We rent racing and flight rigs to venues and events, and customers want to feel kerbs, engines and bumps as well as see them. I need a set of four electric actuators, one under each corner of the cockpit, for about 2,500 sets a year. It's a premium product, so I'd rather pay once than send a van out. Reckon on 10,000 hours of riding, indoors, with rigs dragged about and set up in a hurry.

Each corner carries 114 kg, travels 38.1 mm from stop to stop, moves at 100 mm/s, pulls 1 g both ways and gives vibration up to 100 Hz. Corners can be as close as 600 mm, so the rig leans as they move. Our brackets exist: two cheeks 58 mm apart, each with two M6 screws 44 mm apart on a level line, 115 mm above the floor when the rig is down. When down, a unit has to stay under 320 mm high, 230 mm wide and 100 mm deep, leads aside, and under 5 kg. It mustn't scratch floors. The crew should only have to plug in the mains (120 or 230 V) and one network cable per unit, with no drive cabinet to carry. Keep it quiet when nothing moves. If power or data drops, the rider must come down gently, below 50 mm/s, and not stay stuck up there. It also has to pass the usual mains safety and interference tests.

The maker builds precision machinery. There's money for tooling at this volume, but they don't wind coils or grind steel, and assembly is by hand at benches.

---

## What one corner has to push

The brackets hold the actuator's body, so the body rides up with the cockpit and adds about 4 kg to the 114 kg.

- Holding: 118 × 9.81 = 1.16 kN. At 1 g upward: 2.32 kN.
- Lean: atan(38.1 / 600) = 3.6°, so the foot gets ±4°. Side load: 2.32 kN × sin 4° = 0.16 kN.
- At 100 Hz, 1 g is an amplitude of only 9.81 / 628² = 0.025 mm, so play matters.

## Turning torque into lift

| Option | Motor torque to hold | Result |
|---|---|---|
| Ball screw, 5 mm lead, direct | 1160 × 0.005 / (2π × 0.9) = 1.0 N m | chosen |
| Ball screw, 10 mm lead | 2.0 N m | needs a larger motor |
| Sliding screw, 5 mm lead, about 40% efficient | 2.3 N m | runs hot, may not sink when dead |
| 19 mm crank | 22 N m | needs a reducer of about 17:1, with its backlash |

A 400 W servo kit gives 1.3 N m rated and 3.8 N m peak. At 1 g the load takes 2.05 N m. The rotating parts take another 0.6 N m (5 × 10⁻⁵ kg m² × 12,300 rad/s²). That makes 2.65 N m, and the drive is limited to 2.8 N m, or 3.17 kN of thrust. Full speed is 100 / 5 = 20 rev/s, or 1,200 rpm; the motor's rating implies about 2,900 rpm.

The 16 × 5 screw has C0 = 16.1 kN, five times the drive's limit. Its life, with a load factor of 1.5, is (12.3 / 1.74)³ = 350 million turns. At an assumed mean of 33 mm/s that is about 15,000 h.

## Motor above the screw, piston on the floor

A motor beside the screw would save height that isn't needed, and would add a belt and pulleys to a drive that must follow 100 Hz. In line, the unit is 283 mm high. The piston points down and stands on the floor. Motor, electronics and leads rise together, so no cable crosses the sliding joint.

## Keeping thrust out of the motor

The screw's shoulder pushes on a steel coupler, which sits in a double-row 17 × 40 × 17.5 bearing. A threaded ring passes the load to the neck block, where the brackets bolt on. The 34.9 mm piston passes through the 40 mm bearing seat, so screw, nut and piston go in from above as one cartridge.

The motor has its own bearings and can be tested alone. An acetal Oldham insert joins the two and takes up misalignment. Its nominal play is about 1°, or 5 / 360 = 0.014 mm of stroke.

## Guiding a leaning piston

The worst place is full stroke, where 51 mm of piston remains in the acetal sleeve and the ball's centre hangs 32 mm below it. The sleeve's lower edge takes 0.16 × (32 + 51) / 51 = 0.26 kN. Feet 600 mm apart must also spread √(600² + 38.1²) − 600 = 1.2 mm as the rig leans; the side load that the pads' grip adds has to be measured. A 1 kN shove at the foot puts about 42 MPa on the casing's 2.2 mm relief ring, just below its thread (101 N m over 2.39 cm³).

An acetal key in a piston channel stops rotation. At full stroke about 10 mm of flank carries 2.8 N m / 16.5 mm = 170 N, roughly 10 MPa.

The domed foot sits in a cup on a rubber pad. A loose cup would stay behind when the rig is lifted, and a hurried crew would forget it. So a ring screwed to the cup closes over the foot's buffer: the ring is 53 mm inside and the buffer 57 mm across. The ring sits 3.5 mm above the buffer, whose edge rises 28.5 × sin 4° = 2.0 mm as the foot leans.

The ball's centre is 36 mm above the floor and the pad's radius is 38 mm. Tipping would need a side push above the vertical load, so the cup normally slides first.

## Ends of travel and a dead unit

At the bottom the casing lands on a polyurethane ring on the foot. At the top the nut meets a buffer on a cross-pinned washer. At the drive's limit the 3 mm hardened pin sees 3170 / (2 × 7.07) = 224 MPa in shear; I estimate 325 MPa for a full-speed hit.

A holding brake would leave the rider up there. Instead, a relay shorts the motor phases when power, link or control fails, and the load drives the screw back slowly.

## Heat and mains in the same body

Each body half has 16 fins round the motor, with 1 mm of compressed thermal pad between. The power module sits on a milled seat in the front half. A fast descent releases 118 × 9.81 × 0.038 = 44 J; I estimate that half returns to the supply, about 29 W in continuous strokes, into a 50 W resistor on the rear half.

For 120 V a relay turns the rectifier into a doubler, so the motor gets about 325 V on either supply. A selector set by hand would leave that choice to a hurried crew, and doubled 230 V would put 650 V on capacitors that bear 500 V together. So the relay's contact stays open until the board has measured the mains, and closes only below 160 V. Until then 120 V mains gives 170 V, enough for the auxiliary supply, which needs 120 V. The board must decide only at start-up, from steady mains: if a dip in 230 V mains could close the relay, the returning voltage would be doubled. Mains and data enter through two glands. The earth core is the longest, so it pulls off last.

## How the pieces are made

At 10,000 of most pieces a year, dies and moulds are justified where shapes are complex. Round precision parts are turned.

| Pieces | Material | Process and its demands |
|---|---|---|
| Body halves, neck block, motor flange, end shields | aluminium A380 | die cast with draft; seats and threads machined |
| Casing, piston, motor hub | 6061-T6 | turned and milled; casing anodised, piston hard anodised |
| Motor frame | 6063-T6 tube | turned and drilled |
| Motor shaft | stainless 303 | turned |
| Coupler | C45 | turned, prongs milled |
| Nut ring, retaining ring, stop washer | 11SMnPb30 | turned, blackened |
| Foot, guide shoe, insert | acetal | moulded; no draft on the insert's driving flanks |
| Sleeve | acetal tube | turned, notched |
| Cup and cup ring; pad | 6061-T6; NBR | turned and plated; die cut |
| Boards | FR4 | machine placed |
| Insulating sheet | PC V0 | die cut |

Screw, nut, bearings, stator, rotor, seals and connectors are bought, so nothing is wound or ground in house.

## Building and servicing it

1. Press the sleeve into the casing and screw the casing into the neck.
2. Lower in the cartridge and fit its ring, then the key from outside, wiper and foot. The foot comes with its cup and cup ring on; its screw goes in through the cup's hole, which the pad covers at the end.
3. Bolt on the flange, slide on the insert, lower the tested motor and tighten its four long screws.
4. Fit the encoder, then the front half with its boards. Plug in the leads and close the rear half.

With the key removed at mid-stroke, the nut can be greased through its window; how often has to come from the life test.

## Check against the brief

| Target | Verdict |
|---|---|
| 114 kg, 1 g | Short bursts not shown yet: 2.65 of 2.8 N m leaves 0.15 for guide friction, which has to be measured, and the limit raised if that's too little. Non-stop 1 g shaking at full load is too much: √(1.0² + 1.6²/2) = 1.5 N m rms against 1.3 rated. The drive must still be made to ease such shaking until the rms torque is within that rating, at roughly 0.7 g: √(1.0² + (0.7 × 1.6)²/2) = 1.28 N m. How hot the motor then gets in its closed body must be measured, and whether 0.7 g is enough is a question for the buyer. Downward, 1 g is free fall, so the feet carry nothing and may lift. The acetal foot's stress and creep have to be worked out |
| 38.1 mm stop to stop | Met: parked, the nut is 38.1 mm from its buffer; running motion stays slightly inside |
| 100 mm/s | Met: 1,200 of about 2,900 rpm |
| 100 Hz | To be tested |
| 10,000 h | To be tested; screw calculates to 15,000 h, leaving out fretting from 100 Hz strokes; the thrust bearing's life has to be worked out; plastics unproven |
| Corners 600 mm apart | Met: 3.6° needed, ±4° allowed |
| Brackets | Holes met: four M6 at 115 mm, 44 mm apart. The painted 58 mm block has no play between the cheeks, so it must be drawn slightly smaller |
| 320 × 230 × 100 mm | Met: 283 × 207 × 83 mm, glands and cup included |
| Under 5 kg | Met: about 4.4 kg estimated with cup |
| No scratches | Met: each foot stands in a cup on rubber, and the cup's 53 mm ring can't pass the foot's 57 mm buffer, so the cup comes along when the rig is lifted |
| 120/230 V, one data cable, no cabinet | Mains met: the unit senses 120 or 230 V, and there is no cabinet. Data missed: the cables need an interface box, which must join the set, fixed to the cockpit. Its electronics, its supply and its fixing have to be worked out |
| Quiet at rest | To be tested; there is no fan |
| Descent below 50 mm/s | To be tested, also with a light rider, whom friction might hold up; estimate 20 mm/s |
| Safety and interference | To be tested |
| Premium cost | Not costed |

Weak spots still to mend:

- The insert's moulding tolerance on each flank is as large as the whole play, and about 30 °C of warming closes the play in the hub's slot, so some may bind: fits must be measured warm and the mould corrected.
- At the last 0.5 mm of stroke the piston's channel passes the wiper's inner grease lip, though not the outer one. The lower ends of key and channel must move up.
- A full-speed lift at 120 V draws about 3.3 A through a slow 3.15 A fuse, for 0.4 s a stroke. Its pulse rating must be checked, or a 4 A fuse fitted.
- A doubler relay that welds shut at 120 V blows that fuse when the unit next meets 230 V. The board must look for a weld at each start and report it.

The worst: there is no emergency-stop input on the unit. A stop button must cut motor power through the data cables without relying on software. Which cores carry it, and how it blocks the power module, has to be worked out; as the rig then sinks, how to keep hands and feet from being trapped under it has to be worked out too.

The model below lacks the stop, the protection against trapping, the interface box and, though its notes name them, many parts of the boards, such as the motor relay, fuse, mains filter, rectifier, brake chopper and processor. They must be in it before release.

design.py (build123d, millimetres) builds the pieces and their assembly, and ends with product, the parts list, where each made piece names the folder of its shop programs. Its other words: bodies: what moves as one, the first standing still; joins: how the copies of a body hold; joints: a tree, each at 0 in the pose drawn; holds_by: the pair that keeps a setting, or hand, or load; lifts_off: kept on by its weight, or free to be pulled out; stops: copies that meet at the end of a range; couples: gears, screws, belts and cables; cables: drawn only; order: each copy with the way it comes from, and how far; show: about six seconds of the product at work; stands: false if it is held, hung or bolted down; mounted: what a wall, door or bench holds; part_of: the larger machine; carries: the load of its use; yearly: how many are made in a year; spec: the ratings, loads, sizes and flows of such a product; turn: leaves its place by turning; drives: what moves each axis; tools: tool points with their payload; unit: two parts of one bought reducer or screw; tolerances: datums, sizes and fits that matter, by piece. Part 1 of 2:

FILE: design.py
"""4250i: a set of four haptic actuators, each a servo motor, a ball screw and its drive in one body."""

from functools import cache
from math import cos, hypot, pi, radians, sin, sqrt, tan

from build123d import *


def polar(r, angles):
    return [(r * cos(radians(a)), r * sin(radians(a))) for a in angles]


# ---- The set ----
UNITS = [(0, 0), (-223, 700), (173, 700), (397, 700)]  # where the four stand on the floor
STROKE, LEAD, TILT = 38.1, 5, 4
PAYLOAD_KG, UNIT_GRAMS = 114, 4175
TAP_DRILL = {3: 2.5, 4: 3.3, 5: 4.2, 6: 5, 12: 10.5}
CLEAR = {3: 3.4, 4: 4.5, 5: 5.5, 6: 6.6}
POINT = tan(radians(31))  # height of a 118 degree drill point over its radius
EDGE, BLEND = 0.5, 0.8  # lead-in chamfer, and the radius of cast inside corners

# ---- Heights above the floor, parked ----
Z_CUP, Z_CASING, Z_NECK, Z_FLANGE, Z_MOTOR, Z_TOP = 2, 25.5, 96.5, 143, 168, 283
Z_FOOT, Z_PISTON, Z_NUT, Z_COUPLER, Z_THRUST, Z_HUB, Z_SHAFT = 5, 20.5, 80.5, 118.5, 121.5, 146.5, 154

# ---- Cup and foot ----
PAD_D = 76
CUP_D, CUP_TOP_D, CUP_H, CUP_RIM, CUP_FLARE = 83, 69, 16, 3.5, 45
CUP_THREAD, CUP_PITCH, CUP_STEP, CUP_LIP_BORE, CUP_LIP_T, CUP_GAP = 64, 1.5, 8, 53, 2.5, 3.5  # M64 x 1.5 for the cup ring, whose lip is this far above the buffer, to let the foot lean
CUP_HOLE, DOME_R, DISH_PLAY = 11, 31, 0.05  # the ball's centre is lower than the pad's radius, so the cup slides into place before it tips
LANDING_D, LANDING_BORE, LANDING_T, LANDING_GRIP, OVERTRAVEL = 57, 42, 4, 0.3, 2  # the buffer that the casing lands on, wide enough to catch the cup ring, and how far it may give
FOOT_H, FOOT_WALL, FOOT_WELL, FOOT_FLOOR, FOOT_RIBS, FOOT_RIB = Z_CASING - LANDING_T - Z_FOOT, 3, 17.6, 4, 8, 2.2
WASHER_D, WASHER_BORE, WASHER_T, SPACER_D = 17, 6.4, 3, 8  # DIN 7349 M6, on a steel spacer through the foot

# ---- Casing, sleeve and piston ----
CASING_D, CASING_L = 50, Z_NECK - Z_CASING
SPIGOT_L, SPIGOT_BORE, SPIGOT_THREAD = Z_THRUST - Z_NECK, 36, 12
FINE_D, FINE_PITCH, RELIEF = 42, 1, 2  # M42 x 1 at both ends of the neck
WIPER_D, WIPER_H = 42, 4  # sealing ring 35 x 42 x 4
SLEEVE_D, SLEEVE_BORE, SLEEVE_L, SLEEVE_GRIP, SLEEVE_Z, SLEEVE_NOTCH = 39, 35.1, 58, 0.08, WIPER_H + 0.5, 10  # the bore closes to 35 when pressed in
PISTON_D, PISTON_L, PISTON_FLOOR, PISTON_BORE = 34.87, 99, 10, 25  # anodising makes it 34.9
SCREW_D, SCREW_ROOT, NUT_D, NUT_L, KEY_D, KEY_L, KEYWAY = 16, 12.9, 28, 35, 5, 6, (12, 3)  # 16 x 5 ball screw; cylindrical nut, 28 g6, with a keyway
NUT_RING_D, NUT_RING_PITCH, NUT_RING_BORE, NUT_RING_H, NUT_RING_SLOT = 29, 0.75, 24, 4, (3, 1.5)  # M29 x 0.75
STOP_D, STOP_T, STOP_BORE, STOP_PRESS, BUFFER_T = 24, 7, 10, 0.02, 2  # the stop on the screw's free end, with its hardened pin pressed in
Z_SCREW, Z_KEY = Z_NUT - STROKE - BUFFER_T, Z_NUT + NUT_L / 2
Z_SHOE, SHOE_L, CHANNEL_W, CHANNEL_FLOOR, SADDLE_L, SADDLE_W, SADDLE_T, GUIDE_PITCH = 77.5, 18, 4, 15.5, 36, 12, 3, 26
Z_CHANNEL = Z_SHOE - SHOE_L / 2 - OVERTRAVEL  # the channel's lower end, which stays behind the wiper's lip at full stroke
Z_GUIDES = [Z_SHOE - GUIDE_PITCH / 2, Z_SHOE + GUIDE_PITCH / 2]
PORT_D, Z_AIR, Z_GREASE, Z_VENT, VENT_ANGLE = 2.5, Z_CHANNEL + CHANNEL_W / 2, 95, 92.5, 50

# ---- Neck block ----
NECK_W, NECK_H, NECK_CORNER, COLLAR_D, NECK_CONE = 58, Z_FLANGE - Z_NECK, 2.2, 51, 33
POCKET_W, POCKET_TOP, POCKET_SIDE, POCKET_LOW, POCKET_ARC, NECK_WEB, WEB_BLEND, BOSS_BLEND = 44.4, 38.5, 14, 9, 52, 8, 2.5, 2
MOUNT_Y, MOUNT_Z, MOUNT_BOSS, MOUNT_END, MOUNT_TAP, MOUNT_DRILL = 22, 18.5, 10.6, 7.8, 13, 15  # four M6 for the cockpit brackets
CORE_R, CORE_W, CORE_ARC, CORE_LOW, CORE_HIGH = 28.2, 4.2, 34, (8.5, 12), NECK_H - 7
THRUST_BORE, THRUST_D, THRUST_W, THRUST_SHOULDER = 17, 40, 17.5, 35.6  # 3203 bearing
PILOT_D, PILOT_H, FLANGE_PCD, FLANGE_TAP, FLANGE_DRILL = 47, 2, 70, 10.5, 12
FLANGE_HOLES = polar(FLANGE_PCD / 2, range(45, 360, 90))
RING_H, RING_BORE, RING_PCD, RING_PIN, RING_PIN_L = 6, 30, 35.5, 3, 3

# ---- Coupling ----
COUPLER_D, COUPLER_FLATS, COUPLER_FLANGE, COUPLER_L, JOURNAL_D, PIN_D, PIN_Z = 23, 21, Z_THRUST - Z_COUPLER, 32.5, 8, 3, 11.5
PRONG_D, PRONG_W, PRONG_L, INSERT_W, INSERT_H, SLIDE = 15.5, 6, 6, 14, 8, 1
PRONG_PLAY, INSERT_PLAY, INSERT_DRAFT = 0.05, 0.06, 0.5  # the play in the hub's slot closes as the insert warms
POCKET_BAND, END_BAND, MILLED_BAND = 0.05, 0.06, 0.01  # plus or minus on each driving flank of the coupling
HUB_D, HUB_L, HUB_SLOT, HUB_SLOT_W, HUB_SCREW_Z = 34, 18.5, 7, 24, 13

# ---- Motor ----
PLATE_W, PLATE_T, LAND_T, LANTERN_D, LANTERN_BORE, LANTERN_H = 77, 3, 5, 43, 37.1, Z_MOTOR - Z_FLANGE
MOTOR_D, MOTOR_L, STATOR_D, STATOR_BORE, STACK, STACK_Z = 68, 80, 55, 32, 44, 13
END_TURN, END_TURN_D, END_TURN_BORE = 6.5, 48, 37  # potted, and 2.5 or more from all bare metal
SHIELD_T, SHIELD_PILOT, SHIELD_SPIGOT, SHIELD_TOP, SHIELD_HOLE = 5, 38, 2.5, 10, 22
FRAME_L, FRAME_LEDGE, LEDGE_L, LEAD_HOLE, LEAD_Z = MOTOR_L - 2 * SHIELD_T, 53.5, 1.5, 8, 61
GAP_PAD_T, GAP_PAD_L = 1.5, 60
BALL_BORE, BALL_D, BALL_W, WAVE_H = 15, 28, 7, 1.5  # 6902 bearings, which pass through the stator, and the rear one's wave spring
WAVE_D, WAVE_BORE, WAVE_T, WAVE_FREE, WAVES = 27.5, 23, 0.4, 2.3, 3
CLIP_D, CLIP_T, CLIP_GROOVE = 29.4, 1.2, 1.3  # DIN 472 28 x 1.2, which fixes the front bearing
SHAFT_D, SHAFT_L, SHAFT_FLAT, SHAFT_COLLAR, SHAFT_STUB, ROTOR_BORE, MAGNET_D, MAGNET_H = 12, 99, 5, 19, 12, 17, 6, 3
TIE_R, TIE_BOSS, TIE_TAP, TIE_DRILL = 30.75, 7.2, 11.2, 12.5
TIE_ANGLES = (60, 120, 240, 300)
TIES = polar(TIE_R, TIE_ANGLES)
SHIELD_SCREWS, SHIELD_SCREW_HOLE, FRAME_TAP, FRAME_DRILL = polar(TIE_R, (100, 270)), 3.2, 8, 9  # uneven, so that a shield fits one way only
DOWEL_R, DOWEL_ANGLE, DOWEL_L, DOWEL_SEAT = 26.5, 80, 8, 5  # clocks the motor on the flange
DOWEL, MOTOR_EARTH = *polar(DOWEL_R, [DOWEL_ANGLE]), (-23.5, 0)
Z_FRAME, Z_REAR = Z_MOTOR + SHIELD_T, Z_MOTOR + MOTOR_L
Z_STACK, Z_LEADS = Z_FRAME + STACK_Z, Z_FRAME + LEAD_Z
Z_BALLS = [Z_MOTOR, Z_REAR - WAVE_H - BALL_W]
ENCODER_W, ENCODER_L, ENCODER_LIFT, ENCODER_POSTS, ENCODER_PLUG = 26, 53, 8, [(0, -22.5), (0, 22.5)], (0, 10)  # the standoffs' corners turn clear of the shield's pilot

# ---- Shells: x as in the product, y up from the floor, z outward from the seam ----
X_LEFT, X_RIGHT, X_GROOVE, WALL, DRAFT = -144.5, 43.5, -44.5, 3, 1.5
BELT_H, BELT_T, SEAM, BAY_H, BAY_CEILING, GROOVE_H = 7.4, 0.5, 0.5, 33, 29, 29  # the belt stops short of the joint and leaves a groove along it
FIN_H, LOW_FIN_H, FIN_PITCH, FIN_TIP, FIN_DRAFT, FINS = 41, 39.6, 5.4, 1.6, 1.2, 16
BARREL_R, BARREL_ARC, VALLEY, RIDGE_W, RAMP = 38, 38, 25, 20, 24
LOWER_DECK, UPPER_DECK = (34, 168.5, 169, 17, -1), (30, 250, 247, 24, 1)  # height, its edge, the ridge's edge, the ridge's foot, side
PANEL_X, PANEL_Y, PANEL_W, PANEL_H, TAB_W, TAB_H, PANEL_DEPTH = -93.8, 212.3, 77, 95, 30, 115, 1.2
FIELD_X, FIELD_Y, FIELD_DEPTH = (-100, -55.6), (221, 259), 2.5
STUD_D, STUD_TOP, STUD_PITCH, STUD_ROW, STUD_ROWS, STUD_FIRST = 2.1, 32.7, 3.93, 3.39, 33, 266.2
BADGE_ROWS, BADGE_W = (21, 22, 23), 48  # the plain field among the studs
CLAMPS = [(-29.7, 161.6), (29.7, 161.6), (-32.4, 256.5), (32.4, 256.5)]
CLAMP_BOSS, CLAMP_THREAD, CLAMP_MOUTH, POST_D = (10, 8.8), 11, 5.4, 7.6
CORNERS, CORNER_TAP, CORNER_DRILL = [(-131, 154), (-131, 272)], 13.2, 14.5
CLAMP_WELL, CORNER_WELL, WELL_BOSS, CLAMP_SEAT, CORNER_SEAT = 7.6, 8.6, 12.6, 35, 28
BASE_X, BASE_Z, BASE_TAP, BASE_DRILL = 33.8, 27.5, 8.2, 9.4
PORT_W, PORT_H, NOTCH_W, LIP_T, LIP_H = 61, LOWER_DECK[0] - WALL, PLATE_W + 0.6, 1.5, 2
GLANDS, GLAND_Z, GLAND_X, GLAND_SEAT, GLAND_PAD, GLAND_L = (165, 190.5), 16.5, -143.2, 19, (153, 203), 20
GLAND_WALL = -138.2
MODULE, MODULE_SCREWS, MODULE_BOSS = (-78, 237), 35, 6
MODULE_W, MODULE_L, MODULE_T, MODULE_SEAT, MODULE_PAD, MODULE_ROWS = 38, 24, 3.5, 24.5, 0.3, 29.2
SEAT_L, PAD_L = 18, 28  # the module's seat is narrower than the module and its pad wider, to keep the leads from the shell
MODULE_HOLES = [(MODULE[0] + s * MODULE_SCREWS / 2, MODULE[1]) for s in (-1, 1)]
MODULE_TAP, MODULE_DRILL, BOARD_TAP, BOARD_DRILL, EARTH_TAP, EARTH_DRILL = 5.2, 6.2, 6, 7, 8.4, 9.6
BRAKE, BRAKE_W, BRAKE_L, BRAKE_T, BRAKE_TAB, BRAKE_SCREWS, BRAKE_SEAT = (-92, 255), 60, 30, 7, (8, 1.5), 52, 25  # the brake resistor, on the rear shell
BRAKE_HOLES = [(BRAKE[0] + s * BRAKE_SCREWS / 2, BRAKE[1]) for s in (-1, 1)]
DOUBLER, DOUBLER_SIZE = (-82, 153.5), (20.3, 10.3, 15.8)  # the relay that doubles 120 V

BOARD_T, BOARD_Z, BOARD_HOLE, ACCESS_HOLE, STACK_GAP = 1.6, 17.5, 3.2, 6.5, 11
POWER_EDGE = [(-121, 147.8), (-46.5, 147.8), (-46.5, 277), (-124, 277), (-124, 265), (-138.5, 265), (-138.5, 201), (-121, 201)]
CONTROL_EDGE = [(-113.5, 215), (-101, 215), (-101, 222), (-60, 222), (-60, 215), (-47.5, 215), (-47.5, 276.5), (-113.5, 276.5)]  # notched for the motor plug
BOARD_SCREWS = [(-116, 154), (-52, 154)]  # on bare posts, which earth the mains filter
BOARD_POSTS = [(-109, 219.5), (-52, 219.5), (-109, 272), (-52, 272)]
EARTHS = [(-127, 171.5), (-17.5, 266)]  # for the mains lead's green core, and for the motor's
CAPACITORS, CAPACITOR_D, CAPACITOR_H, SNAP_PITCH, SNAP_HOLE = [(-86, 187.5), (-61, 187.5)], 22, 35, 10, 2
SUPPLY, SUPPLY_SIZE = (-127.2, 246), (24, 37, 15)
MAINS_PLUG, MOTOR_PLUG, BRAKE_PLUG, DATA_PLUG, SENSOR_PLUG, HEADER = (-109.5, 208), (-86.5, 207), (-130, 207.5), (-103, 232), (-58, 232), (-75, 263)
MAINS_PITCH, MOTOR_PITCH, SIGNAL_PITCH, HEADER_PITCH, HEADER_PINS = 7.62, 5.08, 2, 2.54, 20
POWER_PLUG_W, POWER_PLUG_H, SIGNAL_PLUG_H = 15, 22, 8
CONTROL_STEP, CONTROL_PINS = 1.778, {2: -8, 3: -6, 4: -4, **{n: n - 7 for n in range(5, 18)}}  # the power module's pins, in steps from its middle
POWER_STEP, POWER_PINS = 2.54, {24: -5, 23: -3, 22: -1, 21: 1, 20: 3, 19: 4, 18: 5}
Y_POWER = BOARD_T - BOARD_Z
Y_CONTROL = Y_POWER + STACK_GAP + BOARD_T

UP = (Align.CENTER, Align.CENTER, Align.MIN)
DOWN = (Align.CENTER, Align.CENTER, Align.MAX)


# ---- Drawing aids ----
def draw(points, plane=Plane.XZ):
    """A closed outline; a third number is the radius of an arc that ends at that point, positive anticlockwise."""
    with BuildSketch(plane) as sketch:
        with BuildLine():
            for a, b in zip(points, points[1:] + points[:1]):
                RadiusArc(a[:2], b[:2], -b[2]) if len(b) > 2 else Line(a[:2], b[:2])
        make_face()
    return sketch.sketch


def backwards(points):
    """The same contour from its other end."""
    arcs = [()] + [(-p[2],) if len(p) > 2 else () for p in points[:0:-1]]
    return [(*p[:2], *arc) for p, arc in zip(points[::-1], arcs)]


def turned(outside, inside):
    """The half section between two contours of (radius, z), both listed from the bottom up."""
    return draw(outside + backwards(inside))


def barrel(d, z0, z1, low=EDGE, high=EDGE):
    """The contour of a cylinder with chamfered ends; negative chamfers open a bore."""
    r = d / 2
    return [(r - low, z0), *[(r, z0 + abs(low))] * bool(low), *[(r, z1 - abs(high))] * bool(high), (r - high, z1)]


def block(x, y, z, corner, draft=DRAFT, edge=0):
    """A drafted block over the ranges x and y, from its root z[0] to its tip z[1]."""
    with BuildPart() as part:
        with BuildSketch():
            RectangleRounded(x[1] - x[0], y[1] - y[0], corner)
        extrude(amount=abs(z[1] - z[0]), taper=draft)
        if edge:
            fillet(part.faces().sort_by(Axis.Z)[-1].edges(), edge)
    return part.part.moved(Location((sum(x) / 2, sum(y) / 2, z[0]), (0 if z[1] > z[0] else 180, 0, 0)))


def peg(at, d, z, draft=1):
    """A drafted round boss or core from its root z[0] to its tip z[1], d across at the tip."""
    length = abs(z[1] - z[0])
    return Solid.make_cone(d / 2 + length * tan(radians(draft)), d / 2, length, Plane((*at, z[0]), z_dir=(0, 0, z[1] - z[0])))


def drilled(at, along, d, depth, thread=0, thread_depth=0):
    """What a drill, and a tap after it, take out."""
    start = [(thread / 2, 1), (thread / 2, -thread_depth), (d / 2, -thread_depth)] if thread else [(d / 2, 1)]
    with BuildPart() as part:
        revolve(draw([(0, 1), *start, (d / 2, -depth), (0, -depth - POINT * d / 2)]), Axis.Z)
    return part.part.moved(Plane(at, z_dir=-Vector(along)).location)


def tapped(at, along, size, thread_depth, depth):
    return drilled(at, along, TAP_DRILL[size], depth, size, thread_depth)


def around(centre, width):
    return centre - width / 2, centre + width / 2


def sag(radius, r):
    """How far a dome falls away at r from its axis."""
    return radius - sqrt(radius**2 - r**2)


# ---- Cup and foot ----
DISH_R, DISH_Z = DOME_R + DISH_PLAY, Z_FOOT - Z_CUP - DISH_PLAY
DISH_MOUTH = sqrt(DISH_R**2 - (DISH_R + DISH_Z - CUP_H) ** 2)
CUP_OUTSIDE = [*barrel(CUP_D, 0, CUP_RIM, high=0), (CUP_TOP_D / 2, CUP_STEP, -CUP_FLARE), *barrel(CUP_THREAD - 2.4, CUP_STEP, CUP_STEP + RELIEF, 0, 0), *barrel(CUP_THREAD, CUP_STEP + RELIEF, CUP_H, 0)]
CUP_INSIDE = [(CUP_HOLE / 2, 0), (CUP_HOLE / 2, DISH_Z + sag(DISH_R, CUP_HOLE / 2)), (DISH_MOUTH, CUP_H, DISH_R)]


def make_cup_pad():
    with BuildPart() as pad:
        Cylinder(PAD_D / 2, Z_CUP, align=UP)
    return pad.part


def make_cup():
    with BuildPart() as cup:
        revolve(turned(CUP_OUTSIDE, CUP_INSIDE), Axis.Z)
    return cup.part


CUP_RING_H = Z_CASING + CUP_GAP + CUP_LIP_T - Z_CUP - CUP_STEP
CUP_RING_INSIDE = [*barrel(CUP_THREAD, 0, CUP_RING_H - CUP_LIP_T, -EDGE, 0), *barrel(CUP_LIP_BORE, CUP_RING_H - CUP_LIP_T, CUP_RING_H, 0, -EDGE)]


def make_cup_ring():
    """Screwed to the cup, it closes over the foot's buffer, so that the cup comes along when the rig is lifted."""
    with BuildPart() as ring:
        revolve(turned(barrel(CUP_TOP_D, 0, CUP_RING_H), CUP_RING_INSIDE), Axis.Z)
    return ring.part


FOOT_SEAT, FOOT_PARTING = Z_PISTON - Z_FOOT, FOOT_H - EDGE


def make_foot():
    """A ribbed dome: the piston stands on the ribs, whose ends centre it and the buffer that lies on the rim."""
    rim, well, boss, lean = CASING_D / 2, FOOT_WELL / 2, FOOT_WELL / 2 + 2.7, 0.15
    inner, head, top = DOME_R - FOOT_WALL, FOOT_SEAT - FOOT_FLOOR, FOOT_H + LANDING_T - OVERTRAVEL
    outside = [(well + lean, sag(DOME_R, well + lean)), (rim - lean / 2, sag(DOME_R, rim - lean / 2), DOME_R), (rim, FOOT_PARTING), (rim - EDGE, FOOT_H)]
    hollow = [(rim - FOOT_WALL, FOOT_H), (rim - FOOT_WALL - lean, FOOT_WALL + sag(inner, rim - FOOT_WALL - lean)), (boss + lean, FOOT_WALL + sag(inner, boss + lean), -inner), (boss, FOOT_SEAT)]
    with BuildPart() as ribs:
        with PolarLocations(0, FOOT_RIBS):
            add(block((boss - 1, rim - 1), around(0, FOOT_RIB + 0.2), (1, top), 0.4, 0.6))
        pilot, spigot, half = PISTON_D / 2 + 0.1, (LANDING_BORE + LANDING_GRIP) / 2, FOOT_WALL / 2
        ends = [(spigot, FOOT_H), (spigot, top - 0.6), (spigot - 0.4, top), (pilot + 0.4, top), (pilot, top - 0.6), (pilot, FOOT_SEAT)]
        revolve(draw([(0, half), (rim - half, half + sag(DOME_R - half, rim - half), DOME_R - half), (rim - half, FOOT_H), *ends, (0, FOOT_SEAT)]), Axis.Z, mode=Mode.INTERSECT)
    with BuildPart() as foot:
        revolve(draw([*outside, *hollow, (SPACER_D / 2 + 0.1, FOOT_SEAT), (SPACER_D / 2 + 0.15, head), (well, head)]), Axis.Z)
        add(ribs.part)
    return foot.part


# ---- Casing, sleeve, piston ----
CASING_TOP = CASING_L + SPIGOT_L
CASING_TUBE = barrel(CASING_D, 0, CASING_L, high=0.2)
CASING_THREAD = [*barrel(FINE_D - 1.6, CASING_L, CASING_L + RELIEF, 0, 0), *barrel(FINE_D, CASING_L + RELIEF, CASING_L + SPIGOT_THREAD - 1, 0, 0)]
CASING_PILOT = barrel(THRUST_D - 0.03, CASING_L + SPIGOT_THREAD, CASING_TOP, 0, 0.3)  # shares the neck's bore with the thrust bearing, which stands on its end
CASING_SEATS = [*barrel(WIPER_D, 0, WIPER_H, -EDGE, 0), *barrel(SLEEVE_D, WIPER_H, SLEEVE_Z + SLEEVE_L, -EDGE, 0)]
CASING_BORE = barrel(SPIGOT_BORE, SLEEVE_Z + SLEEVE_L, CASING_TOP, 0, -0.3)
VENT_WAY = Vector(0, 1, 0).rotate(Axis.Z, VENT_ANGLE)


def make_casing():
    with BuildPart() as casing:
        revolve(turned(CASING_TUBE + CASING_THREAD + CASING_PILOT, CASING_SEATS + CASING_BORE), Axis.Z)
        with BuildSketch(Plane.XZ):  # the guide shoe's window and its two M4, at the back
            with Locations((0, Z_SHOE - Z_CASING)):
                SlotOverall(SHOE_L, CHANNEL_W, rotation=90)
            with Locations(*[(0, z - Z_CASING) for z in Z_GUIDES]):
                Circle(2)
        extrude(amount=-CASING_D, mode=Mode.SUBTRACT)
        with Locations(Plane((0, 0, Z_VENT - Z_CASING), z_dir=VENT_WAY)):  # M5 for the breather
            Cylinder(2.5, CASING_D, align=UP, mode=Mode.SUBTRACT)
    return casing.part


SLEEVE_OUTSIDE = barrel(SLEEVE_D + SLEEVE_GRIP, 0, SLEEVE_L, 0.3, 0.6)
SLEEVE_INSIDE = barrel(SLEEVE_BORE, 0, SLEEVE_L, 0, -0.6)
NOTCH_Z = Z_CHANNEL - 2 - Z_CASING - SLEEVE_Z


def make_sleeve():
    with BuildPart() as sleeve:
        revolve(turned(SLEEVE_OUTSIDE, SLEEVE_INSIDE), Axis.Z)
        with BuildSketch(Plane.XZ):  # clears the shoe by 3 a side, and lets the air past it
            with Locations((0, SLEEVE_L)):
                SlotOverall(2 * (SLEEVE_L - NOTCH_Z), SLEEVE_NOTCH, rotation=90)
        extrude(amount=-SLEEVE_D, mode=Mode.SUBTRACT)
    return sleeve.part


NUT_SEAT, NUT_RELIEF = Z_NUT - Z_PISTON, (Z_NUT + NUT_L - Z_PISTON - 1, Z_NUT + NUT_L - Z_PISTON + 0.3)
PISTON_OUTSIDE = barrel(PISTON_D, 0, PISTON_L, 1, EDGE)
PISTON_MOUTH = [*barrel(NUT_D, NUT_SEAT, NUT_RELIEF[0], 0, 0), *barrel(NUT_RING_D + 0.2, *NUT_RELIEF, 0, 0), *barrel(NUT_RING_D, NUT_RELIEF[1], PISTON_L, 0, 0)]


def make_piston():
    """The nut is centred in a 28 H7 seat and stands on its shoulder."""
    with BuildPart() as piston:
        revolve(turned(PISTON_OUTSIDE, [*barrel(6, 0, PISTON_FLOOR, 0, 0), *barrel(PISTON_BORE, PISTON_FLOOR, NUT_SEAT, 0, 0), *PISTON_MOUTH]), Axis.Z)  # M6 for the foot
        with BuildSketch(Plane.XZ.offset(-CHANNEL_FLOOR)):  # the guide channel runs out at the top, and leads the air to the breather
            with Locations((0, PISTON_L)):
                SlotOverall(2 * (Z_PISTON + PISTON_L - Z_CHANNEL), CHANNEL_W, rotation=90)
        extrude(amount=-5, mode=Mode.SUBTRACT)
        for d, z, side in ((PORT_D, Z_AIR, 1), (PORT_D, Z_GREASE, 1), (KEY_D, Z_KEY, -1)):  # with the shoe off, the nut is greased through its window at mid-stroke
            with Locations(Plane((0, 0, z - Z_PISTON), z_dir=(0, side, 0))):
                Cylinder(d / 2, PISTON_D, align=UP, mode=Mode.SUBTRACT)
    return piston.part


NUT_RING_OUTSIDE = barrel(NUT_RING_D, 0, NUT_RING_H)


def make_nut_ring():
    """Clamps the ball nut in the piston."""
    with BuildPart() as ring:
        revolve(turned(NUT_RING_OUTSIDE, barrel(NUT_RING_BORE, 0, NUT_RING_H, 0, 0)), Axis.Z)
        with Locations((0, 0, NUT_RING_H)):
            Box(NUT_RING_D + 1, *NUT_RING_SLOT, align=DOWN, mode=Mode.SUBTRACT)  # for a peg spanner
    return ring.part


def make_guide_shoe():
    """A headed key, put in from outside: it fills the casing's window, runs in the piston's channel and takes the screw's torque only."""
    back = CASING_D / 2 + SADDLE_T
    with BuildPart() as shoe:
        with BuildSketch():
            SlotOverall(SADDLE_L, SADDLE_W, rotation=90)
            with GridLocations(0, GUIDE_PITCH, 1, 2):
                Circle(CLEAR[4] / 2, mode=Mode.SUBTRACT)
        extrude(amount=-SADDLE_T - 1, taper=1)
        with Locations((0, 0, -back)):
            Cylinder(CASING_D / 2, SADDLE_L + 2, rotation=(90, 0, 0), mode=Mode.SUBTRACT)
        with BuildSketch(Plane.XY.offset(-SADDLE_T)):
            SlotOverall(SHOE_L - 0.04, CHANNEL_W - 0.04, rotation=90)
        extrude(amount=CHANNEL_FLOOR + 0.2 - CASING_D / 2, taper=0.5)
    return shoe.part


STOP_OUTSIDE = barrel(STOP_D, 0, STOP_T, 0.3, 0.3)


def make_stop_washer():
    """Cross-pinned to the screw, it carries the buffer that the nut meets at full stroke, and keeps the nut on its screw."""
    with BuildPart() as washer:
        revolve(turned(STOP_OUTSIDE, barrel(STOP_BORE, 0, STOP_T, 0, -EDGE)), Axis.Z)
        with Locations((0, 0, STOP_T / 2)):
            Cylinder((PIN_D - STOP_PRESS) / 2, STOP_D + 1, rotation=(0, 90, 0), mode=Mode.SUBTRACT)
    return washer.part


# ---- Neck block ----
RING_Z, NECK_TOP = SPIGOT_L + THRUST_W, NECK_H + PILOT_H
NECK_RELIEFS = [(z, z + RELIEF) for z in (SPIGOT_THREAD + 0.5, RING_Z - 1.5)]
NECK_BORE = barrel(THRUST_D, NECK_RELIEFS[0][1], NECK_RELIEFS[1][0], -0.3, -0.3)  # 40 H7, for the casing's pilot and the thrust bearing
NECK_INSIDE = [*barrel(FINE_D, 0, NECK_RELIEFS[0][0], -0.3, 0), *barrel(FINE_D + 0.4, *NECK_RELIEFS[0], 0, 0), *NECK_BORE, *barrel(FINE_D + 0.4, *NECK_RELIEFS[1], 0, 0), *barrel(FINE_D, NECK_RELIEFS[1][1], NECK_TOP, 0, -0.3)]
NECK_PILOT = barrel(PILOT_D - 0.04, NECK_H, NECK_TOP, 0, 0.4)


def neck_pocket(bracket_face):
    """The pocket in the -y face: it narrows between the diagonal webs, ends on the central tube, and holds two bosses for the bracket holes."""
    half, web, face, reach = POCKET_W / 2, NECK_WEB / sqrt(2), NECK_W / 2, NECK_W * 0.75
    with BuildPart() as window:
        with BuildSketch():
            add(draw([(-half, POCKET_SIDE), (half, POCKET_SIDE, POCKET_ARC), (half, POCKET_TOP), (-half, POCKET_TOP)], Plane.XY))
            fillet(vertices(), 1.5)
        extrude(amount=12, taper=3)
    with BuildPart() as boss:
        if bracket_face:  # seen end on
            add(peg((MOUNT_Y, MOUNT_Z), MOUNT_BOSS, (face - 18, face + 1), 3).moved(Plane.XZ.location))
            rib = [(MOUNT_Y - 4, -face), (face, -face), (face, 12 - face), (MOUNT_Y - 4.7, 12 - face)]
        else:  # seen from the side
            with BuildSketch(Plane.YZ.offset(MOUNT_END)):
                with Locations((4 - MOUNT_Y, MOUNT_Z)):
                    SlotCenterToCenter(8, MOUNT_BOSS)
            extrude(amount=face)
            fillet(boss.faces().sort_by(Axis.X)[0].edges(), 2.5)
            rib = [(MOUNT_END + 2.8, -MOUNT_Y - 3.5), (face, -MOUNT_Y - 3.5), (face, 12 - face), (MOUNT_END + 2.2, 12 - face)]
    with BuildSketch() as floor:  # the tube and the two webs behind the pocket
        Circle(CASING_D / 2)
        add(draw([(0, -web), (-reach, -reach - web), (-reach, 0), (reach, 0), (reach, -reach - web)], Plane.XY))
        fillet(vertices().filter_by_position(Axis.Y, -face, -1), WEB_BLEND)
    with BuildPart() as bosses:
        extrude(floor.sketch, NECK_H)
        add([boss.part, boss.part.mirror(Plane.YZ)])
        fillet(bosses.edges(Select.NEW), BOSS_BLEND)
        for side in (-1, 1):
            extrude(draw([(side * x, y) for x, y in rib[::side]], Plane.XY.offset(POCKET_LOW - 1)), MOUNT_Z - POCKET_LOW + 1)
    with BuildPart() as pocket:
        add(window.part.mirror(Plane.XY).moved(Plane.XZ.offset(face).location))
        extrude(floor.sketch, NECK_H, mode=Mode.SUBTRACT)
        fillet(pocket.edges() - pocket.faces().sort_by(Axis.Y)[0].edges(), BLEND)
        add(bosses.part, mode=Mode.SUBTRACT)
    return pocket.part


def neck_square(stock):
    with BuildPart() as square:
        with BuildSketch(Plane.XY.offset(-stock)):
            Rectangle(NECK_W, NECK_W)
            chamfer(vertices(), NECK_CORNER)
        extrude(amount=NECK_H + 2 * stock)
    return square.part


def neck_outside(stock=0):
    """The block as the die leaves it, with stock on its two end faces."""
    collar, reach = COLLAR_D / 2, NECK_W * 0.75
    with BuildPart() as neck:
        add(neck_square(stock))
        under = [(collar - stock * 0.4, -stock), (collar + 0.5, 1.25), (reach, 1.25 + (reach - collar - 0.5) * tan(radians(NECK_CONE)))]
        revolve(draw([(0, -stock), *under, (reach, NECK_H + 5), (0, NECK_H + 5)]), Axis.Z, mode=Mode.INTERSECT)
        with BuildSketch():  # the thick corners are cored from both ends
            with PolarLocations(0, 4, 45):
                SlotArc(Edge.make_circle(CORE_R, start_angle=-CORE_ARC / 2, end_angle=CORE_ARC / 2), CORE_W)
        extrude(amount=CORE_LOW[0], taper=3, mode=Mode.SUBTRACT)
        with PolarLocations(CORE_R, 4, 45):
            add([peg((0, 0), CORE_W - 1.5, span, 3) for span in ((CORE_LOW[0] - 1, CORE_LOW[1]), (NECK_H + 1, CORE_HIGH))], mode=Mode.SUBTRACT)
        for angle, bracket_face in ((0, False), (90, True)):
            with PolarLocations(0, 2, angle):
                add(neck_pocket(bracket_face), mode=Mode.SUBTRACT)
    return neck.part


def make_neck():
    with BuildPart() as neck:
        add(neck_outside())
        revolve(draw([(0, NECK_H), *NECK_PILOT, (0, NECK_TOP)]), Axis.Z)
        revolve(draw([(0, 0), *NECK_INSIDE, (0, NECK_TOP)]), Axis.Z, mode=Mode.SUBTRACT)
        add([tapped((x, y, NECK_H), (0, 0, -1), 5, FLANGE_TAP, FLANGE_DRILL) for x, y in FLANGE_HOLES], mode=Mode.SUBTRACT)
        add([tapped((s * NECK_W / 2, y, MOUNT_Z), (-s, 0, 0), 6, MOUNT_TAP, MOUNT_DRILL) for s in (-1, 1) for y in (-MOUNT_Y, MOUNT_Y)], mode=Mode.SUBTRACT)
    return neck.part


RING_OUTSIDE = barrel(FINE_D, 0, RING_H, 0.7, 0.7)
RING_INSIDE = [*barrel(THRUST_SHOULDER, 0, 1, 0, 0), *barrel(RING_BORE, 1, RING_H, 0, 0)]


def make_retaining_ring():
    with BuildPart() as ring:
        revolve(turned(RING_OUTSIDE, RING_INSIDE), Axis.Z)
        add([drilled((s * RING_PCD / 2, 0, RING_H), (0, 0, -1), RING_PIN, RING_PIN_L) for s in (-1, 1)], mode=Mode.SUBTRACT)  # for a face pin spanner
    return ring.part


# ---- Coupling ----
PRONG_Z, LOCK_Z = COUPLER_L - PRONG_L, COUPLER_FLANGE + THRUST_W
COUPLER_OUTSIDE = [*barrel(COUPLER_D, 0, COUPLER_FLANGE, 0.3, 0.3), *barrel(THRUST_BORE + 0.012, COUPLER_FLANGE, LOCK_Z - RELIEF, 0, 0), *barrel(PRONG_D, LOCK_Z - RELIEF, LOCK_Z, 0, 0),
                   *barrel(THRUST_BORE, LOCK_Z, PRONG_Z, 0, (THRUST_BORE - PRONG_D) / 2), *barrel(PRONG_D, PRONG_Z, COUPLER_L, 0, EDGE)[1:]]


def make_coupler():
    """Carries the thrust bearing and its locknut, is pinned to the screw, and ends in two prongs."""
    with BuildPart() as coupler:
        revolve(turned(COUPLER_OUTSIDE, barrel(JOURNAL_D, 0, COUPLER_L, -0.3, 0)), Axis.Z)
        for width, z, height in ((PRONG_W, PRONG_Z, PRONG_L), (COUPLER_FLATS, 0, COUPLER_FLANGE)):
            with Locations((0, width / 2 + 5, z), (0, -width / 2 - 5, z)):
                Box(30, 10, height, align=UP, mode=Mode.SUBTRACT)
        with Locations((0, 0, PIN_Z)):
            Cylinder(PIN_D / 2, 30, rotation=(0, 90, 0), mode=Mode.SUBTRACT)
    return coupler.part


def make_insert():
    """The middle of an Oldham coupling: it slides along x on the prongs and along y in the hub's slot, greased, in a close fit; its four driving flanks have no draft."""
    with BuildPart() as pocket:
        with BuildSketch(Plane.XZ):
            Trapezoid(PRONG_D + 2 * SLIDE, PRONG_L + 0.2, 90 - INSERT_DRAFT, align=(Align.CENTER, Align.MIN))
        extrude(amount=(PRONG_W + PRONG_PLAY) / 2, both=True)
        fillet(pocket.edges().group_by(Axis.Z)[1], 0.6)
    with BuildPart() as insert:
        with BuildSketch(Plane.YZ):
            Trapezoid(INSERT_W, INSERT_H, 90 - INSERT_DRAFT, align=(Align.CENTER, Align.MIN))
        extrude(amount=(HUB_SLOT_W - INSERT_PLAY) / 2, both=True)
        fillet(insert.edges().group_by(Axis.Z)[1], 1.2)
        chamfer(insert.faces().sort_by(Axis.Z)[-1].edges(), 0.8)
        add(pocket.part, mode=Mode.SUBTRACT)
        chamfer(insert.faces().sort_by(Axis.Z)[0].inner_wires().edges(), 0.6)
    return insert.part


HUB_OUTSIDE = barrel(HUB_D, 0, HUB_L)
HUB_INSIDE = barrel(SHAFT_D, 0, HUB_L, 0, -EDGE)


def make_hub():
    jaw = HUB_SLOT_W / 2
    with BuildPart() as hub:
        revolve(turned(HUB_OUTSIDE, HUB_INSIDE), Axis.Z)
        extrude(draw([(-jaw - EDGE, 0), (jaw + EDGE, 0), (jaw, EDGE), (jaw, HUB_SLOT), (-jaw, HUB_SLOT), (-jaw, EDGE)]), HUB_D, both=True, mode=Mode.SUBTRACT)
        with Locations(Location((0, 0, HUB_SCREW_Z), (-90, 0, 0))):
            Cylinder(2.5, HUB_D, align=UP, mode=Mode.SUBTRACT)  # M5 for the set screw
    return hub.part


# ---- Motor ----
BASE_HOLES = [(x, y) for x in (-BASE_X, BASE_X) for y in (-BASE_Z, BASE_Z)]
RECESS_H = PILOT_H + 0.5


def flange_outside(stock=0):
    """The plate that closes the shells, the lantern round the coupling and the four posts that carry the motor."""
    deck, _, _, skirt, _ = LOWER_DECK
    quarter = [(PLATE_W / 2, deck), (skirt, deck), (RIDGE_W / 2, FIN_H - 0.3)]
    half = quarter + [(-x, y) for x, y in quarter[::-1]]
    top, narrower = LANTERN_H + stock, 2 * stock * tan(radians(1))
    with BuildPart() as flange:
        with BuildSketch(Plane.XY.offset(-stock)):
            add(draw(half + [(-x, -y) for x, y in half], Plane.XY))
            fillet(vertices(), 2)
        extrude(amount=PLATE_T + stock, taper=1)
        add(block(around(0, NECK_W + 1), around(0, NECK_W + 1), (PLATE_T, LAND_T), 4, 5))
        add(peg((0, 0), LANTERN_D - narrower, (PLATE_T, top)))
        fillet(flange.faces().filter_by(Plane.XY).sort_by(Axis.Z)[-2].inner_wires().edges(), BLEND)
        add([peg(at, TIE_BOSS - narrower, (PLATE_T, top)) for at in TIES])
        add([block((LANTERN_D / 2 - 2, TIE_R), around(0, 3.4), (PLATE_T, LANTERN_H - 2), 0.6, 1).rotate(Axis.Z, a) for a in TIE_ANGLES])
        add(block((LANTERN_D / 4, DOWEL_R + TIE_BOSS / 2), around(0, TIE_BOSS), (PLATE_T, top), 3.4, 1).rotate(Axis.Z, DOWEL_ANGLE))  # the dowel's post
    return flange.part


def make_flange():
    with BuildPart() as flange:
        add(flange_outside())
        add(peg((0, 0), LANTERN_BORE, (0, LANTERN_H), 1.5), mode=Mode.SUBTRACT)
        revolve(draw([(0, 0), *barrel(PILOT_D, 0, RECESS_H, -0.3, 0), (0, RECESS_H)]), Axis.Z, mode=Mode.SUBTRACT)
        revolve(draw([(0, LANTERN_H - RECESS_H), *barrel(SHIELD_PILOT, LANTERN_H - RECESS_H, LANTERN_H, 0, -0.3), (0, LANTERN_H)]), Axis.Z, mode=Mode.SUBTRACT)
        for places, size in ((FLANGE_HOLES, 5), (BASE_HOLES, 4)):
            with Locations(*places):
                Cylinder(CLEAR[size] / 2, 2 * LAND_T, mode=Mode.SUBTRACT)
        add([tapped((x, y, LANTERN_H), (0, 0, -1), 4, TIE_TAP, TIE_DRILL) for x, y in TIES], mode=Mode.SUBTRACT)
        add(drilled((*DOWEL, LANTERN_H), (0, 0, -1), PIN_D, DOWEL_SEAT + 1), mode=Mode.SUBTRACT)
    return flange.part


SPIGOT_TOP, DOWEL_HOLE = SHIELD_T + SHIELD_SPIGOT, DOWEL_L - DOWEL_SEAT + 0.5
SHIELD_BACK = [*barrel(SHIELD_PILOT - 0.03, -PILOT_H, 0, 0.3, 0), (MOTOR_D / 2, 0)]
SHIELD_RIM = [(MOTOR_D / 2 - 0.13, SHIELD_T), *barrel(STATOR_D - 0.03, SHIELD_T, SPIGOT_TOP, 0, 0.3)]
SHIELD_WEB = [(25, SPIGOT_TOP), (24.85, SHIELD_T + BLEND), (24, SHIELD_T, -0.9), (18.1, SHIELD_T), (17.25, SHIELD_T + BLEND, -0.9), (17, SHIELD_TOP)]
SHIELD_INSIDE = [*barrel(SHIELD_HOLE, -PILOT_H, 0, 0, 0), *barrel(BALL_D, 0, BALL_W, 0, 0), *barrel(CLIP_D, BALL_W, BALL_W + CLIP_GROOVE, 0, 0), *barrel(BALL_D, BALL_W + CLIP_GROOVE, SHIELD_TOP, 0, -0.3)]


def make_end_shield():
    with BuildPart() as shield:
        revolve(turned(SHIELD_BACK + SHIELD_RIM + SHIELD_WEB, SHIELD_INSIDE), Axis.Z)
        for places, d in ((TIES, CLEAR[4]), (SHIELD_SCREWS, SHIELD_SCREW_HOLE), (ENCODER_POSTS, 3), ([MOTOR_EARTH], 4)):
            with Locations(*places):
                Cylinder(d / 2, 2 * SHIELD_TOP, mode=Mode.SUBTRACT)
        add(drilled((*DOWEL, 0), (0, 0, 1), PIN_D + 0.1, DOWEL_HOLE), mode=Mode.SUBTRACT)
    return shield.part


FRAME_OUTSIDE = barrel(MOTOR_D, 0, FRAME_L, 0.3, 0.3)
FRAME_INSIDE = [*barrel(STATOR_D, 0, STACK_Z - LEDGE_L, -0.4, 0), *barrel(FRAME_LEDGE, STACK_Z - LEDGE_L, STACK_Z, 0, 0), *barrel(STATOR_D, STACK_Z, FRAME_L, 0, -0.4)]
FRAME_HOLES = [((x, way * y, z), (0, 0, way)) for z, way in ((0, 1), (FRAME_L, -1)) for x, y in SHIELD_SCREWS]


def make_motor_frame():
    with BuildPart() as frame:
        revolve(turned(FRAME_OUTSIDE, FRAME_INSIDE), Axis.Z)
        with Locations(*TIES):
            Cylinder(CLEAR[4] / 2, FRAME_L, align=UP, mode=Mode.SUBTRACT)
        add([tapped(at, along, 3, FRAME_TAP, FRAME_DRILL) for at, along in FRAME_HOLES], mode=Mode.SUBTRACT)
        add(drilled((-MOTOR_D / 2, 0, LEAD_Z), (1, 0, 0), LEAD_HOLE, 8), mode=Mode.SUBTRACT)
    return frame.part


SHAFT_STEPS = [z - Z_SHAFT for z in (Z_HUB + HUB_L, Z_BALLS[0] + BALL_W, Z_STACK, Z_BALLS[1], Z_BALLS[1] + BALL_W)]
SHAFT_LOW = [*barrel(SHAFT_D - 0.02, 0, SHAFT_STEPS[0], EDGE, 0), *barrel(BALL_BORE + 0.012, *SHAFT_STEPS[:2], 0.4, 0), *barrel(SHAFT_COLLAR, *SHAFT_STEPS[1:3], 0.3, 0)]
SHAFT_HIGH = [*barrel(ROTOR_BORE - 0.04, *SHAFT_STEPS[2:4], 0, 0.3), *barrel(BALL_BORE + 0.012, SHAFT_STEPS[3], SHAFT_STEPS[4] + 0.5, 0, 0.4), *barrel(SHAFT_STUB, SHAFT_STEPS[4] + 0.5, SHAFT_L, 0, EDGE)]
FLAT_L, MAGNET_SEAT = 10, SHAFT_L - MAGNET_H + 0.5


def make_motor_shaft():
    with BuildPart() as shaft:
        revolve(turned(SHAFT_LOW + SHAFT_HIGH, [(0, 0), (0, MAGNET_SEAT), *barrel(MAGNET_D + 0.1, MAGNET_SEAT, SHAFT_L, 0, 0)]), Axis.Z)
        with Locations((0, SHAFT_FLAT + 5, 0)):
            Box(SHAFT_D, 10, FLAT_L, align=UP, mode=Mode.SUBTRACT)
    return shaft.part


# ---- Shells ----
SIDES_Y = (Z_FLANGE + BELT_T, Z_TOP - BELT_T)
ROOM_X, ROOM_Y = (X_LEFT + BELT_T + WALL, X_RIGHT - BELT_T - WALL), (SIDES_Y[0] + WALL, SIDES_Y[1] - WALL)
NOTCH_Y, STUD_SPAN = Z_FLANGE + PLATE_T, (BAY_H - FIELD_DEPTH - 0.1, STUD_TOP)
BARE_POSTS = [(at, POST_D) for at in EARTHS] + [(at, 6.4) for at in BOARD_SCREWS]


def motor_wall(inset):
    """All that lies under the fins' roots, less inset: the barrel round the motor, and a deck with a ridge above and below it."""
    r, arc, low, far = BARREL_R - inset, radians(BARREL_ARC), VALLEY - inset, 60
    x, z = r * sin(arc), r * cos(arc)
    foot, ramp = x + (z - low) / tan(arc), tan(radians(RAMP))
    with BuildPart() as wall:
        extrude(draw([(-far, -1), (far, -1), (far, low), (foot, low), (x, z), (-x, z, r), (-foot, low), (-far, low)]), -Z_TOP - far)
        for deck, deck_edge, ridge_edge, skirt, side in (LOWER_DECK, UPPER_DECK):
            slope = lambda edge, top: [(edge + side * inset * 0.65, top - inset), (edge + side * far, top - inset), (edge + side * far, 0), (edge + side * (inset * 0.65 - (top - inset) * ramp), 0)]
            extrude(draw(slope(deck_edge, deck), Plane.YZ), far, both=True)
            flank = [(skirt + 1 - inset * 0.35, 0), (skirt - inset * 0.35, deck - inset), (RIDGE_W / 2 - inset * 0.35, FIN_H - inset)]
            with BuildPart(mode=Mode.PRIVATE) as ridge:
                extrude(draw(flank + [(-u, v) for u, v in flank[::-1]]), -Z_TOP - far)
                extrude(draw(slope(ridge_edge, FIN_H), Plane.YZ), far, both=True, mode=Mode.INTERSECT)
            add(ridge.part)
    return wall.part


def fin(x, top, y, outer=0):
    root = FIN_TIP / 2 + (top - 10) * tan(radians(FIN_DRAFT))
    section = [(x - root + min(outer, 0), 10), (x + root + max(outer, 0), 10), (x + FIN_TIP / 2 + max(outer, 0), top), (x - FIN_TIP / 2 + min(outer, 0), top)]
    with BuildPart() as part:
        extrude(draw(section, Plane.XZ.offset(-y[0])), y[0] - y[1])
    return part.part


def studs():
    """The staggered cooling studs of the front panel."""
    places = []
    for row in range(STUD_ROWS):
        y = STUD_FIRST - row * STUD_ROW
        count = (19 if abs(y - PANEL_Y) < PANEL_H / 2 - STUD_D else 7) - row % 2
        places += [(PANEL_X + (k - (count - 1) / 2) * STUD_PITCH, y) for k in range(count) if row not in BADGE_ROWS or abs(k - (count - 1) / 2) * STUD_PITCH > BADGE_W / 2]
    return [peg(p, STUD_D, STUD_SPAN, 8) for p in places if all(hypot(p[0] - x, p[1] - y) > MODULE_BOSS / 2 + STUD_D for x, y in MODULE_HOLES)]

@cache
def shell_skin(front):
    """The outside of a shell as the die's cavity forms it."""
    side = X_RIGHT - BELT_T
    with BuildPart() as skin:
        add(motor_wall(0))
        for k in range(FINS):
            x = (k - (FINS - 1) / 2) * FIN_PITCH
            add(fin(x, LOW_FIN_H, (LOWER_DECK[2] - 1, UPPER_DECK[2] + 1)) if abs(x) < RIDGE_W / 2 else fin(x, FIN_H, (Z_FLANGE, Z_TOP), {0: -5, FINS - 1: 5}.get(k, 0)))
        add([peg(at, CLAMP_BOSS[k // 2], (UPPER_DECK[0] - 1, FIN_H if front else CLAMP_SEAT), 1.5) for k, at in enumerate(CLAMPS)])
        add(block((-side, side), SIDES_Y, (0, FIN_H), 3, edge=1.5), mode=Mode.INTERSECT)
        add(block((X_LEFT + BELT_T, X_GROOVE), SIDES_Y, (0, BAY_H), 4, edge=2.5))  # electronics bay
        with BuildSketch(Plane.YZ.offset(X_GROOVE - 5)):
            with Locations((sum(SIDES_Y) / 2, 0)):
                Trapezoid(SIDES_Y[1] - SIDES_Y[0], GROOVE_H, 90 - DRAFT, align=(Align.CENTER, Align.MIN))
        extrude(amount=9.6)  # floor of the groove between bay and fins
        add(block((X_LEFT, X_RIGHT), (Z_FLANGE, Z_TOP), (SEAM, BELT_H), 3.5))
        add(block(around(PANEL_X, PANEL_W), around(PANEL_Y, PANEL_H), (BAY_H, BAY_H - PANEL_DEPTH), 2, 15), mode=Mode.SUBTRACT)
        add(block(around(PANEL_X, TAB_W), around(PANEL_Y, TAB_H), (BAY_H, BAY_H - PANEL_DEPTH), 2.5, 15), mode=Mode.SUBTRACT)
        if front:
            add(block((X_LEFT + 0.25, X_LEFT + 3), GLAND_PAD, (BELT_H - 1, BAY_H - 4), 1, 1))
            add(block(FIELD_X, FIELD_Y, (BAY_H - PANEL_DEPTH, BAY_H - FIELD_DEPTH), 1.5, 15), mode=Mode.SUBTRACT)
            add([peg(at, MODULE_BOSS, STUD_SPAN, 8) for at in MODULE_HOLES])
        else:  # wells for the screw heads, and blind bosses behind the brake resistor
            add([peg(at, CLAMP_WELL, (FIN_H + 1, CLAMP_SEAT), 3) for at in CLAMPS] + [peg(at, CORNER_WELL, (BAY_H + 1, CORNER_SEAT), 3) for at in CORNERS], mode=Mode.SUBTRACT)
            add([peg(at, MODULE_BOSS, (BAY_H - 2, BAY_H), 8) for at in BRAKE_HOLES])
        add(block(around(0, NOTCH_W - 0.6), (NOTCH_Y - 10, NOTCH_Y - 0.3), (FIN_H + 1, -1), 1.5, 1), mode=Mode.SUBTRACT)  # the flange's notch, with stock
    return skin.part


def shell_rim(grow):
    """The outline of the front shell's lip, and grown, of the rear shell's rebate."""
    with BuildSketch() as rim:
        with Locations((sum(ROOM_X) / 2, sum(ROOM_Y) / 2)):
            RectangleRounded(ROOM_X[1] - ROOM_X[0] + 2 * (LIP_T + grow), ROOM_Y[1] - ROOM_Y[0] + 2 * (LIP_T + grow), 2 + LIP_T + grow)
            RectangleRounded(ROOM_X[1] - ROOM_X[0] - 10 * grow, ROOM_Y[1] - ROOM_Y[0] - 10 * grow, 2, mode=Mode.SUBTRACT)
        with Locations((0, Z_FLANGE)):
            Rectangle(-2 * X_GROOVE - 4 * grow + 2, 20 - 4 * grow, mode=Mode.SUBTRACT)
    return rim.sketch


@cache
def shell_room(front):
    side, floor = ROOM_X[1], NOTCH_Y + 3
    with BuildPart() as room:
        add(motor_wall(WALL))
        add(block((-side, side), (floor, ROOM_Y[1]), (0, FIN_H), 2), mode=Mode.INTERSECT)
        add(block((ROOM_X[0], X_GROOVE - WALL), ROOM_Y, (0, BAY_CEILING), 2, edge=1))
        add(block((X_GROOVE - 15, X_GROOVE + 1.5), ROOM_Y, (0, GROOVE_H - WALL), 1.5))
        add(block((X_GROOVE - 5, X_GROOVE + 10), (floor, ROOM_Y[1]), (0, VALLEY - WALL), 1))  # cable way from bay to motor
        add(block(around(0, PORT_W), (Z_FLANGE - 3, floor + 3), (0, PORT_H), 1.5))  # port for the flange's lantern
        for x, y in CLAMPS:
            add(peg((x, y), POST_D, (FIN_H, 0)), mode=Mode.SUBTRACT)
        for x, y in CORNERS:
            add(peg((x, y), POST_D, (BAY_H, 0)), mode=Mode.SUBTRACT)
            add(block(around(x, 3.4), sorted((y, y + (10 if y > PANEL_Y else -10))), (BAY_H, LIP_H + 1), 0.7, 1), mode=Mode.SUBTRACT)
        for x in (-BASE_X, BASE_X):
            add(block(around(x, POST_D + 0.4), (NOTCH_Y, CLAMPS[0][1]), (LOWER_DECK[0], BASE_Z - POST_D / 2), 3.5, 1.5, 2.5), mode=Mode.SUBTRACT)
        if front:
            add(block((X_LEFT, GLAND_WALL + 0.8), (GLANDS[0] - 8, GLANDS[1] + 8), (BAY_H, LIP_H + 1), 2), mode=Mode.SUBTRACT)
            add(block((FIELD_X[0] - 2.5, FIELD_X[1] + 2.5), (FIELD_Y[0] - 2.5, FIELD_Y[1] + 2.5), (BAY_CEILING, BAY_H - FIELD_DEPTH - WALL), 3, 15), mode=Mode.SUBTRACT)
            add(block(around(MODULE[0], MODULE_W + 5), around(MODULE[1], SEAT_L + 0.8), (BAY_CEILING, MODULE_SEAT - 0.5), 3, 5), mode=Mode.SUBTRACT)
            add([peg(at, 6.4, (BAY_H, BOARD_Z), 1.5) for at in BOARD_POSTS] + [peg(at, d, (FIN_H, BOARD_Z - 0.5), 1.5) for at, d in BARE_POSTS], mode=Mode.SUBTRACT)
        else:
            add([peg(at, WELL_BOSS, (BAY_H, CORNER_SEAT - WALL), 3) for at in CORNERS], mode=Mode.SUBTRACT)
            add(block(around(BRAKE[0], BRAKE_W + 3), around(BRAKE[1], BRAKE_L + 2), (BAY_CEILING, BRAKE_SEAT - 0.5), 2, 5), mode=Mode.SUBTRACT)
            extrude(shell_rim(0.25), LIP_H + 0.3, taper=DRAFT)
    return room.part


def shell_seat():
    """What is milled and tapped for the motor flange."""
    notch = Solid.make_box(NOTCH_W, 10, FIN_H + 10, Plane((-NOTCH_W / 2, NOTCH_Y - 10, -5)))
    return [notch, *(tapped((x, NOTCH_Y, BASE_Z), (0, 1, 0), 4, BASE_TAP, BASE_DRILL) for x in (-BASE_X, BASE_X))]


def make_front_shell():
    with BuildPart() as shell:
        add(shell_skin(True))
        add(shell_room(True), mode=Mode.SUBTRACT)
        extrude(shell_rim(0), -LIP_H)
        add(shell_seat(), mode=Mode.SUBTRACT)
        with Locations((*MODULE, MODULE_SEAT)):  # milled seats of the power module, the earth lugs and the board's earthed holes
            Box(MODULE_W + 6, MODULE_L, 1, align=DOWN, mode=Mode.SUBTRACT)
        with Locations(*[(*at, BOARD_Z) for at, _ in BARE_POSTS]):
            Cylinder(POST_D / 2 + 1, 1, align=DOWN, mode=Mode.SUBTRACT)
        inward = (0, 0, 1)
        holes = [tapped((*at, MODULE_SEAT), inward, 3, MODULE_TAP, MODULE_DRILL) for at in MODULE_HOLES]
        holes += [tapped((*at, BOARD_Z), inward, 3, BOARD_TAP, BOARD_DRILL) for at in BOARD_SCREWS + BOARD_POSTS]
        holes += [tapped((*at, 0), inward, 4, CORNER_TAP, CORNER_DRILL) for at in CORNERS] + [tapped((*at, BOARD_Z), inward, 4, EARTH_TAP, EARTH_DRILL) for at in EARTHS]
        add(holes + [drilled((*at, 0), inward, CLEAR[4], FIN_H - CLAMP_THREAD) for at in CLAMPS], mode=Mode.SUBTRACT)
        with Locations(*[(*at, FIN_H) for at in CLAMPS]):
            CounterSinkHole(2, CLAMP_MOUTH / 2, CLAMP_THREAD + 1, 90)
        with Locations(*[Location((GLAND_X, y, GLAND_Z), (0, -90, 0)) for y in GLANDS]):  # M12 x 1.5 cable glands
            Cylinder(GLAND_SEAT / 2, 2, align=UP, mode=Mode.SUBTRACT)
            Cylinder(6, GLAND_WALL - GLAND_X + 1, align=DOWN, mode=Mode.SUBTRACT)
        add(studs(), clean=False)
    return shell.part


def make_rear_shell():
    with BuildPart() as shell:
        add(shell_skin(False))
        add(shell_room(False), mode=Mode.SUBTRACT)
        add(shell_seat(), mode=Mode.SUBTRACT)
        for places, seat in ((CLAMPS, CLAMP_SEAT), (CORNERS, CORNER_SEAT)):
            with Locations(*places):
                Cylinder(CLEAR[4] / 2, seat, align=UP, mode=Mode.SUBTRACT)
        with Locations((*BRAKE, BRAKE_SEAT)):  # milled seat of the brake resistor
            Box(BRAKE_W + 3, BRAKE_L + 2, 1, align=DOWN, mode=Mode.SUBTRACT)
        add([tapped((*at, BRAKE_SEAT), (0, 0, 1), 3, MODULE_TAP, MODULE_DRILL) for at in BRAKE_HOLES], mode=Mode.SUBTRACT)
        mirror(about=Plane.XY, mode=Mode.REPLACE)
    return shell.part


SHEET_W, SHEET_L, SHEET_T, SHEET_CORNER, SHEET_AT = 64, 52, 0.5, 3, (-86, 187)


def on_board(at):
    """A place of the product in the coordinates of the power and control boards."""
    return at[0] - MODULE[0], MODULE[1] - at[1]


def make_power_board():
    snap_pins = [(pin, z) for x, z in CAPACITORS for pin in around(x, SNAP_PITCH)]
    with BuildPart() as board:
        with BuildSketch():
            add(draw([on_board(p) for p in POWER_EDGE], Plane.XY))
            fillet(vertices(), 1)
            for places, d in ((BOARD_SCREWS + BOARD_POSTS, BOARD_HOLE), (MODULE_HOLES, ACCESS_HOLE), (snap_pins, SNAP_HOLE)):
                with Locations(*map(on_board, places)):
                    Circle(d / 2, mode=Mode.SUBTRACT)
        extrude(amount=BOARD_T)
    return board.part


def make_control_board():
    with BuildPart() as board:
        with BuildSketch():
            add(draw([on_board(p) for p in CONTROL_EDGE], Plane.XY))
            fillet(vertices(), 1)
            with Locations(*map(on_board, BOARD_POSTS)):
                Circle(BOARD_HOLE / 2, mode=Mode.SUBTRACT)
        extrude(amount=BOARD_T)
    return board.part


def make_encoder_board():
    with BuildPart() as board:
        with BuildSketch():
            RectangleRounded(ENCODER_W, ENCODER_L, 1)
            with Locations(*ENCODER_POSTS):
                Circle(BOARD_HOLE / 2, mode=Mode.SUBTRACT)
        extrude(amount=BOARD_T)
    return board.part


def make_insulator():
    with BuildPart() as sheet:
        with BuildSketch():
            RectangleRounded(SHEET_W, SHEET_L, SHEET_CORNER)
        extrude(amount=SHEET_T)
    return sheet.part


# ---- Bought parts ----
def make_cap_screw(d, length):
    head, key = {3: (5.5, 2.5), 4: (7, 3), 5: (8.5, 4), 6: (10, 5)}[d]
    with BuildPart() as screw:
        revolve(turned([*barrel(d, -length, 0, 0.12 * d, 0), *barrel(head, 0, d, 0, 0.08 * d)], [(0, -length), (0, d)]), Axis.Z)
        with BuildSketch(Plane.XY.offset(d)):
            RegularPolygon(key / 2, 6, major_radius=False)
        extrude(amount=-0.55 * d, mode=Mode.SUBTRACT)
    return screw.part
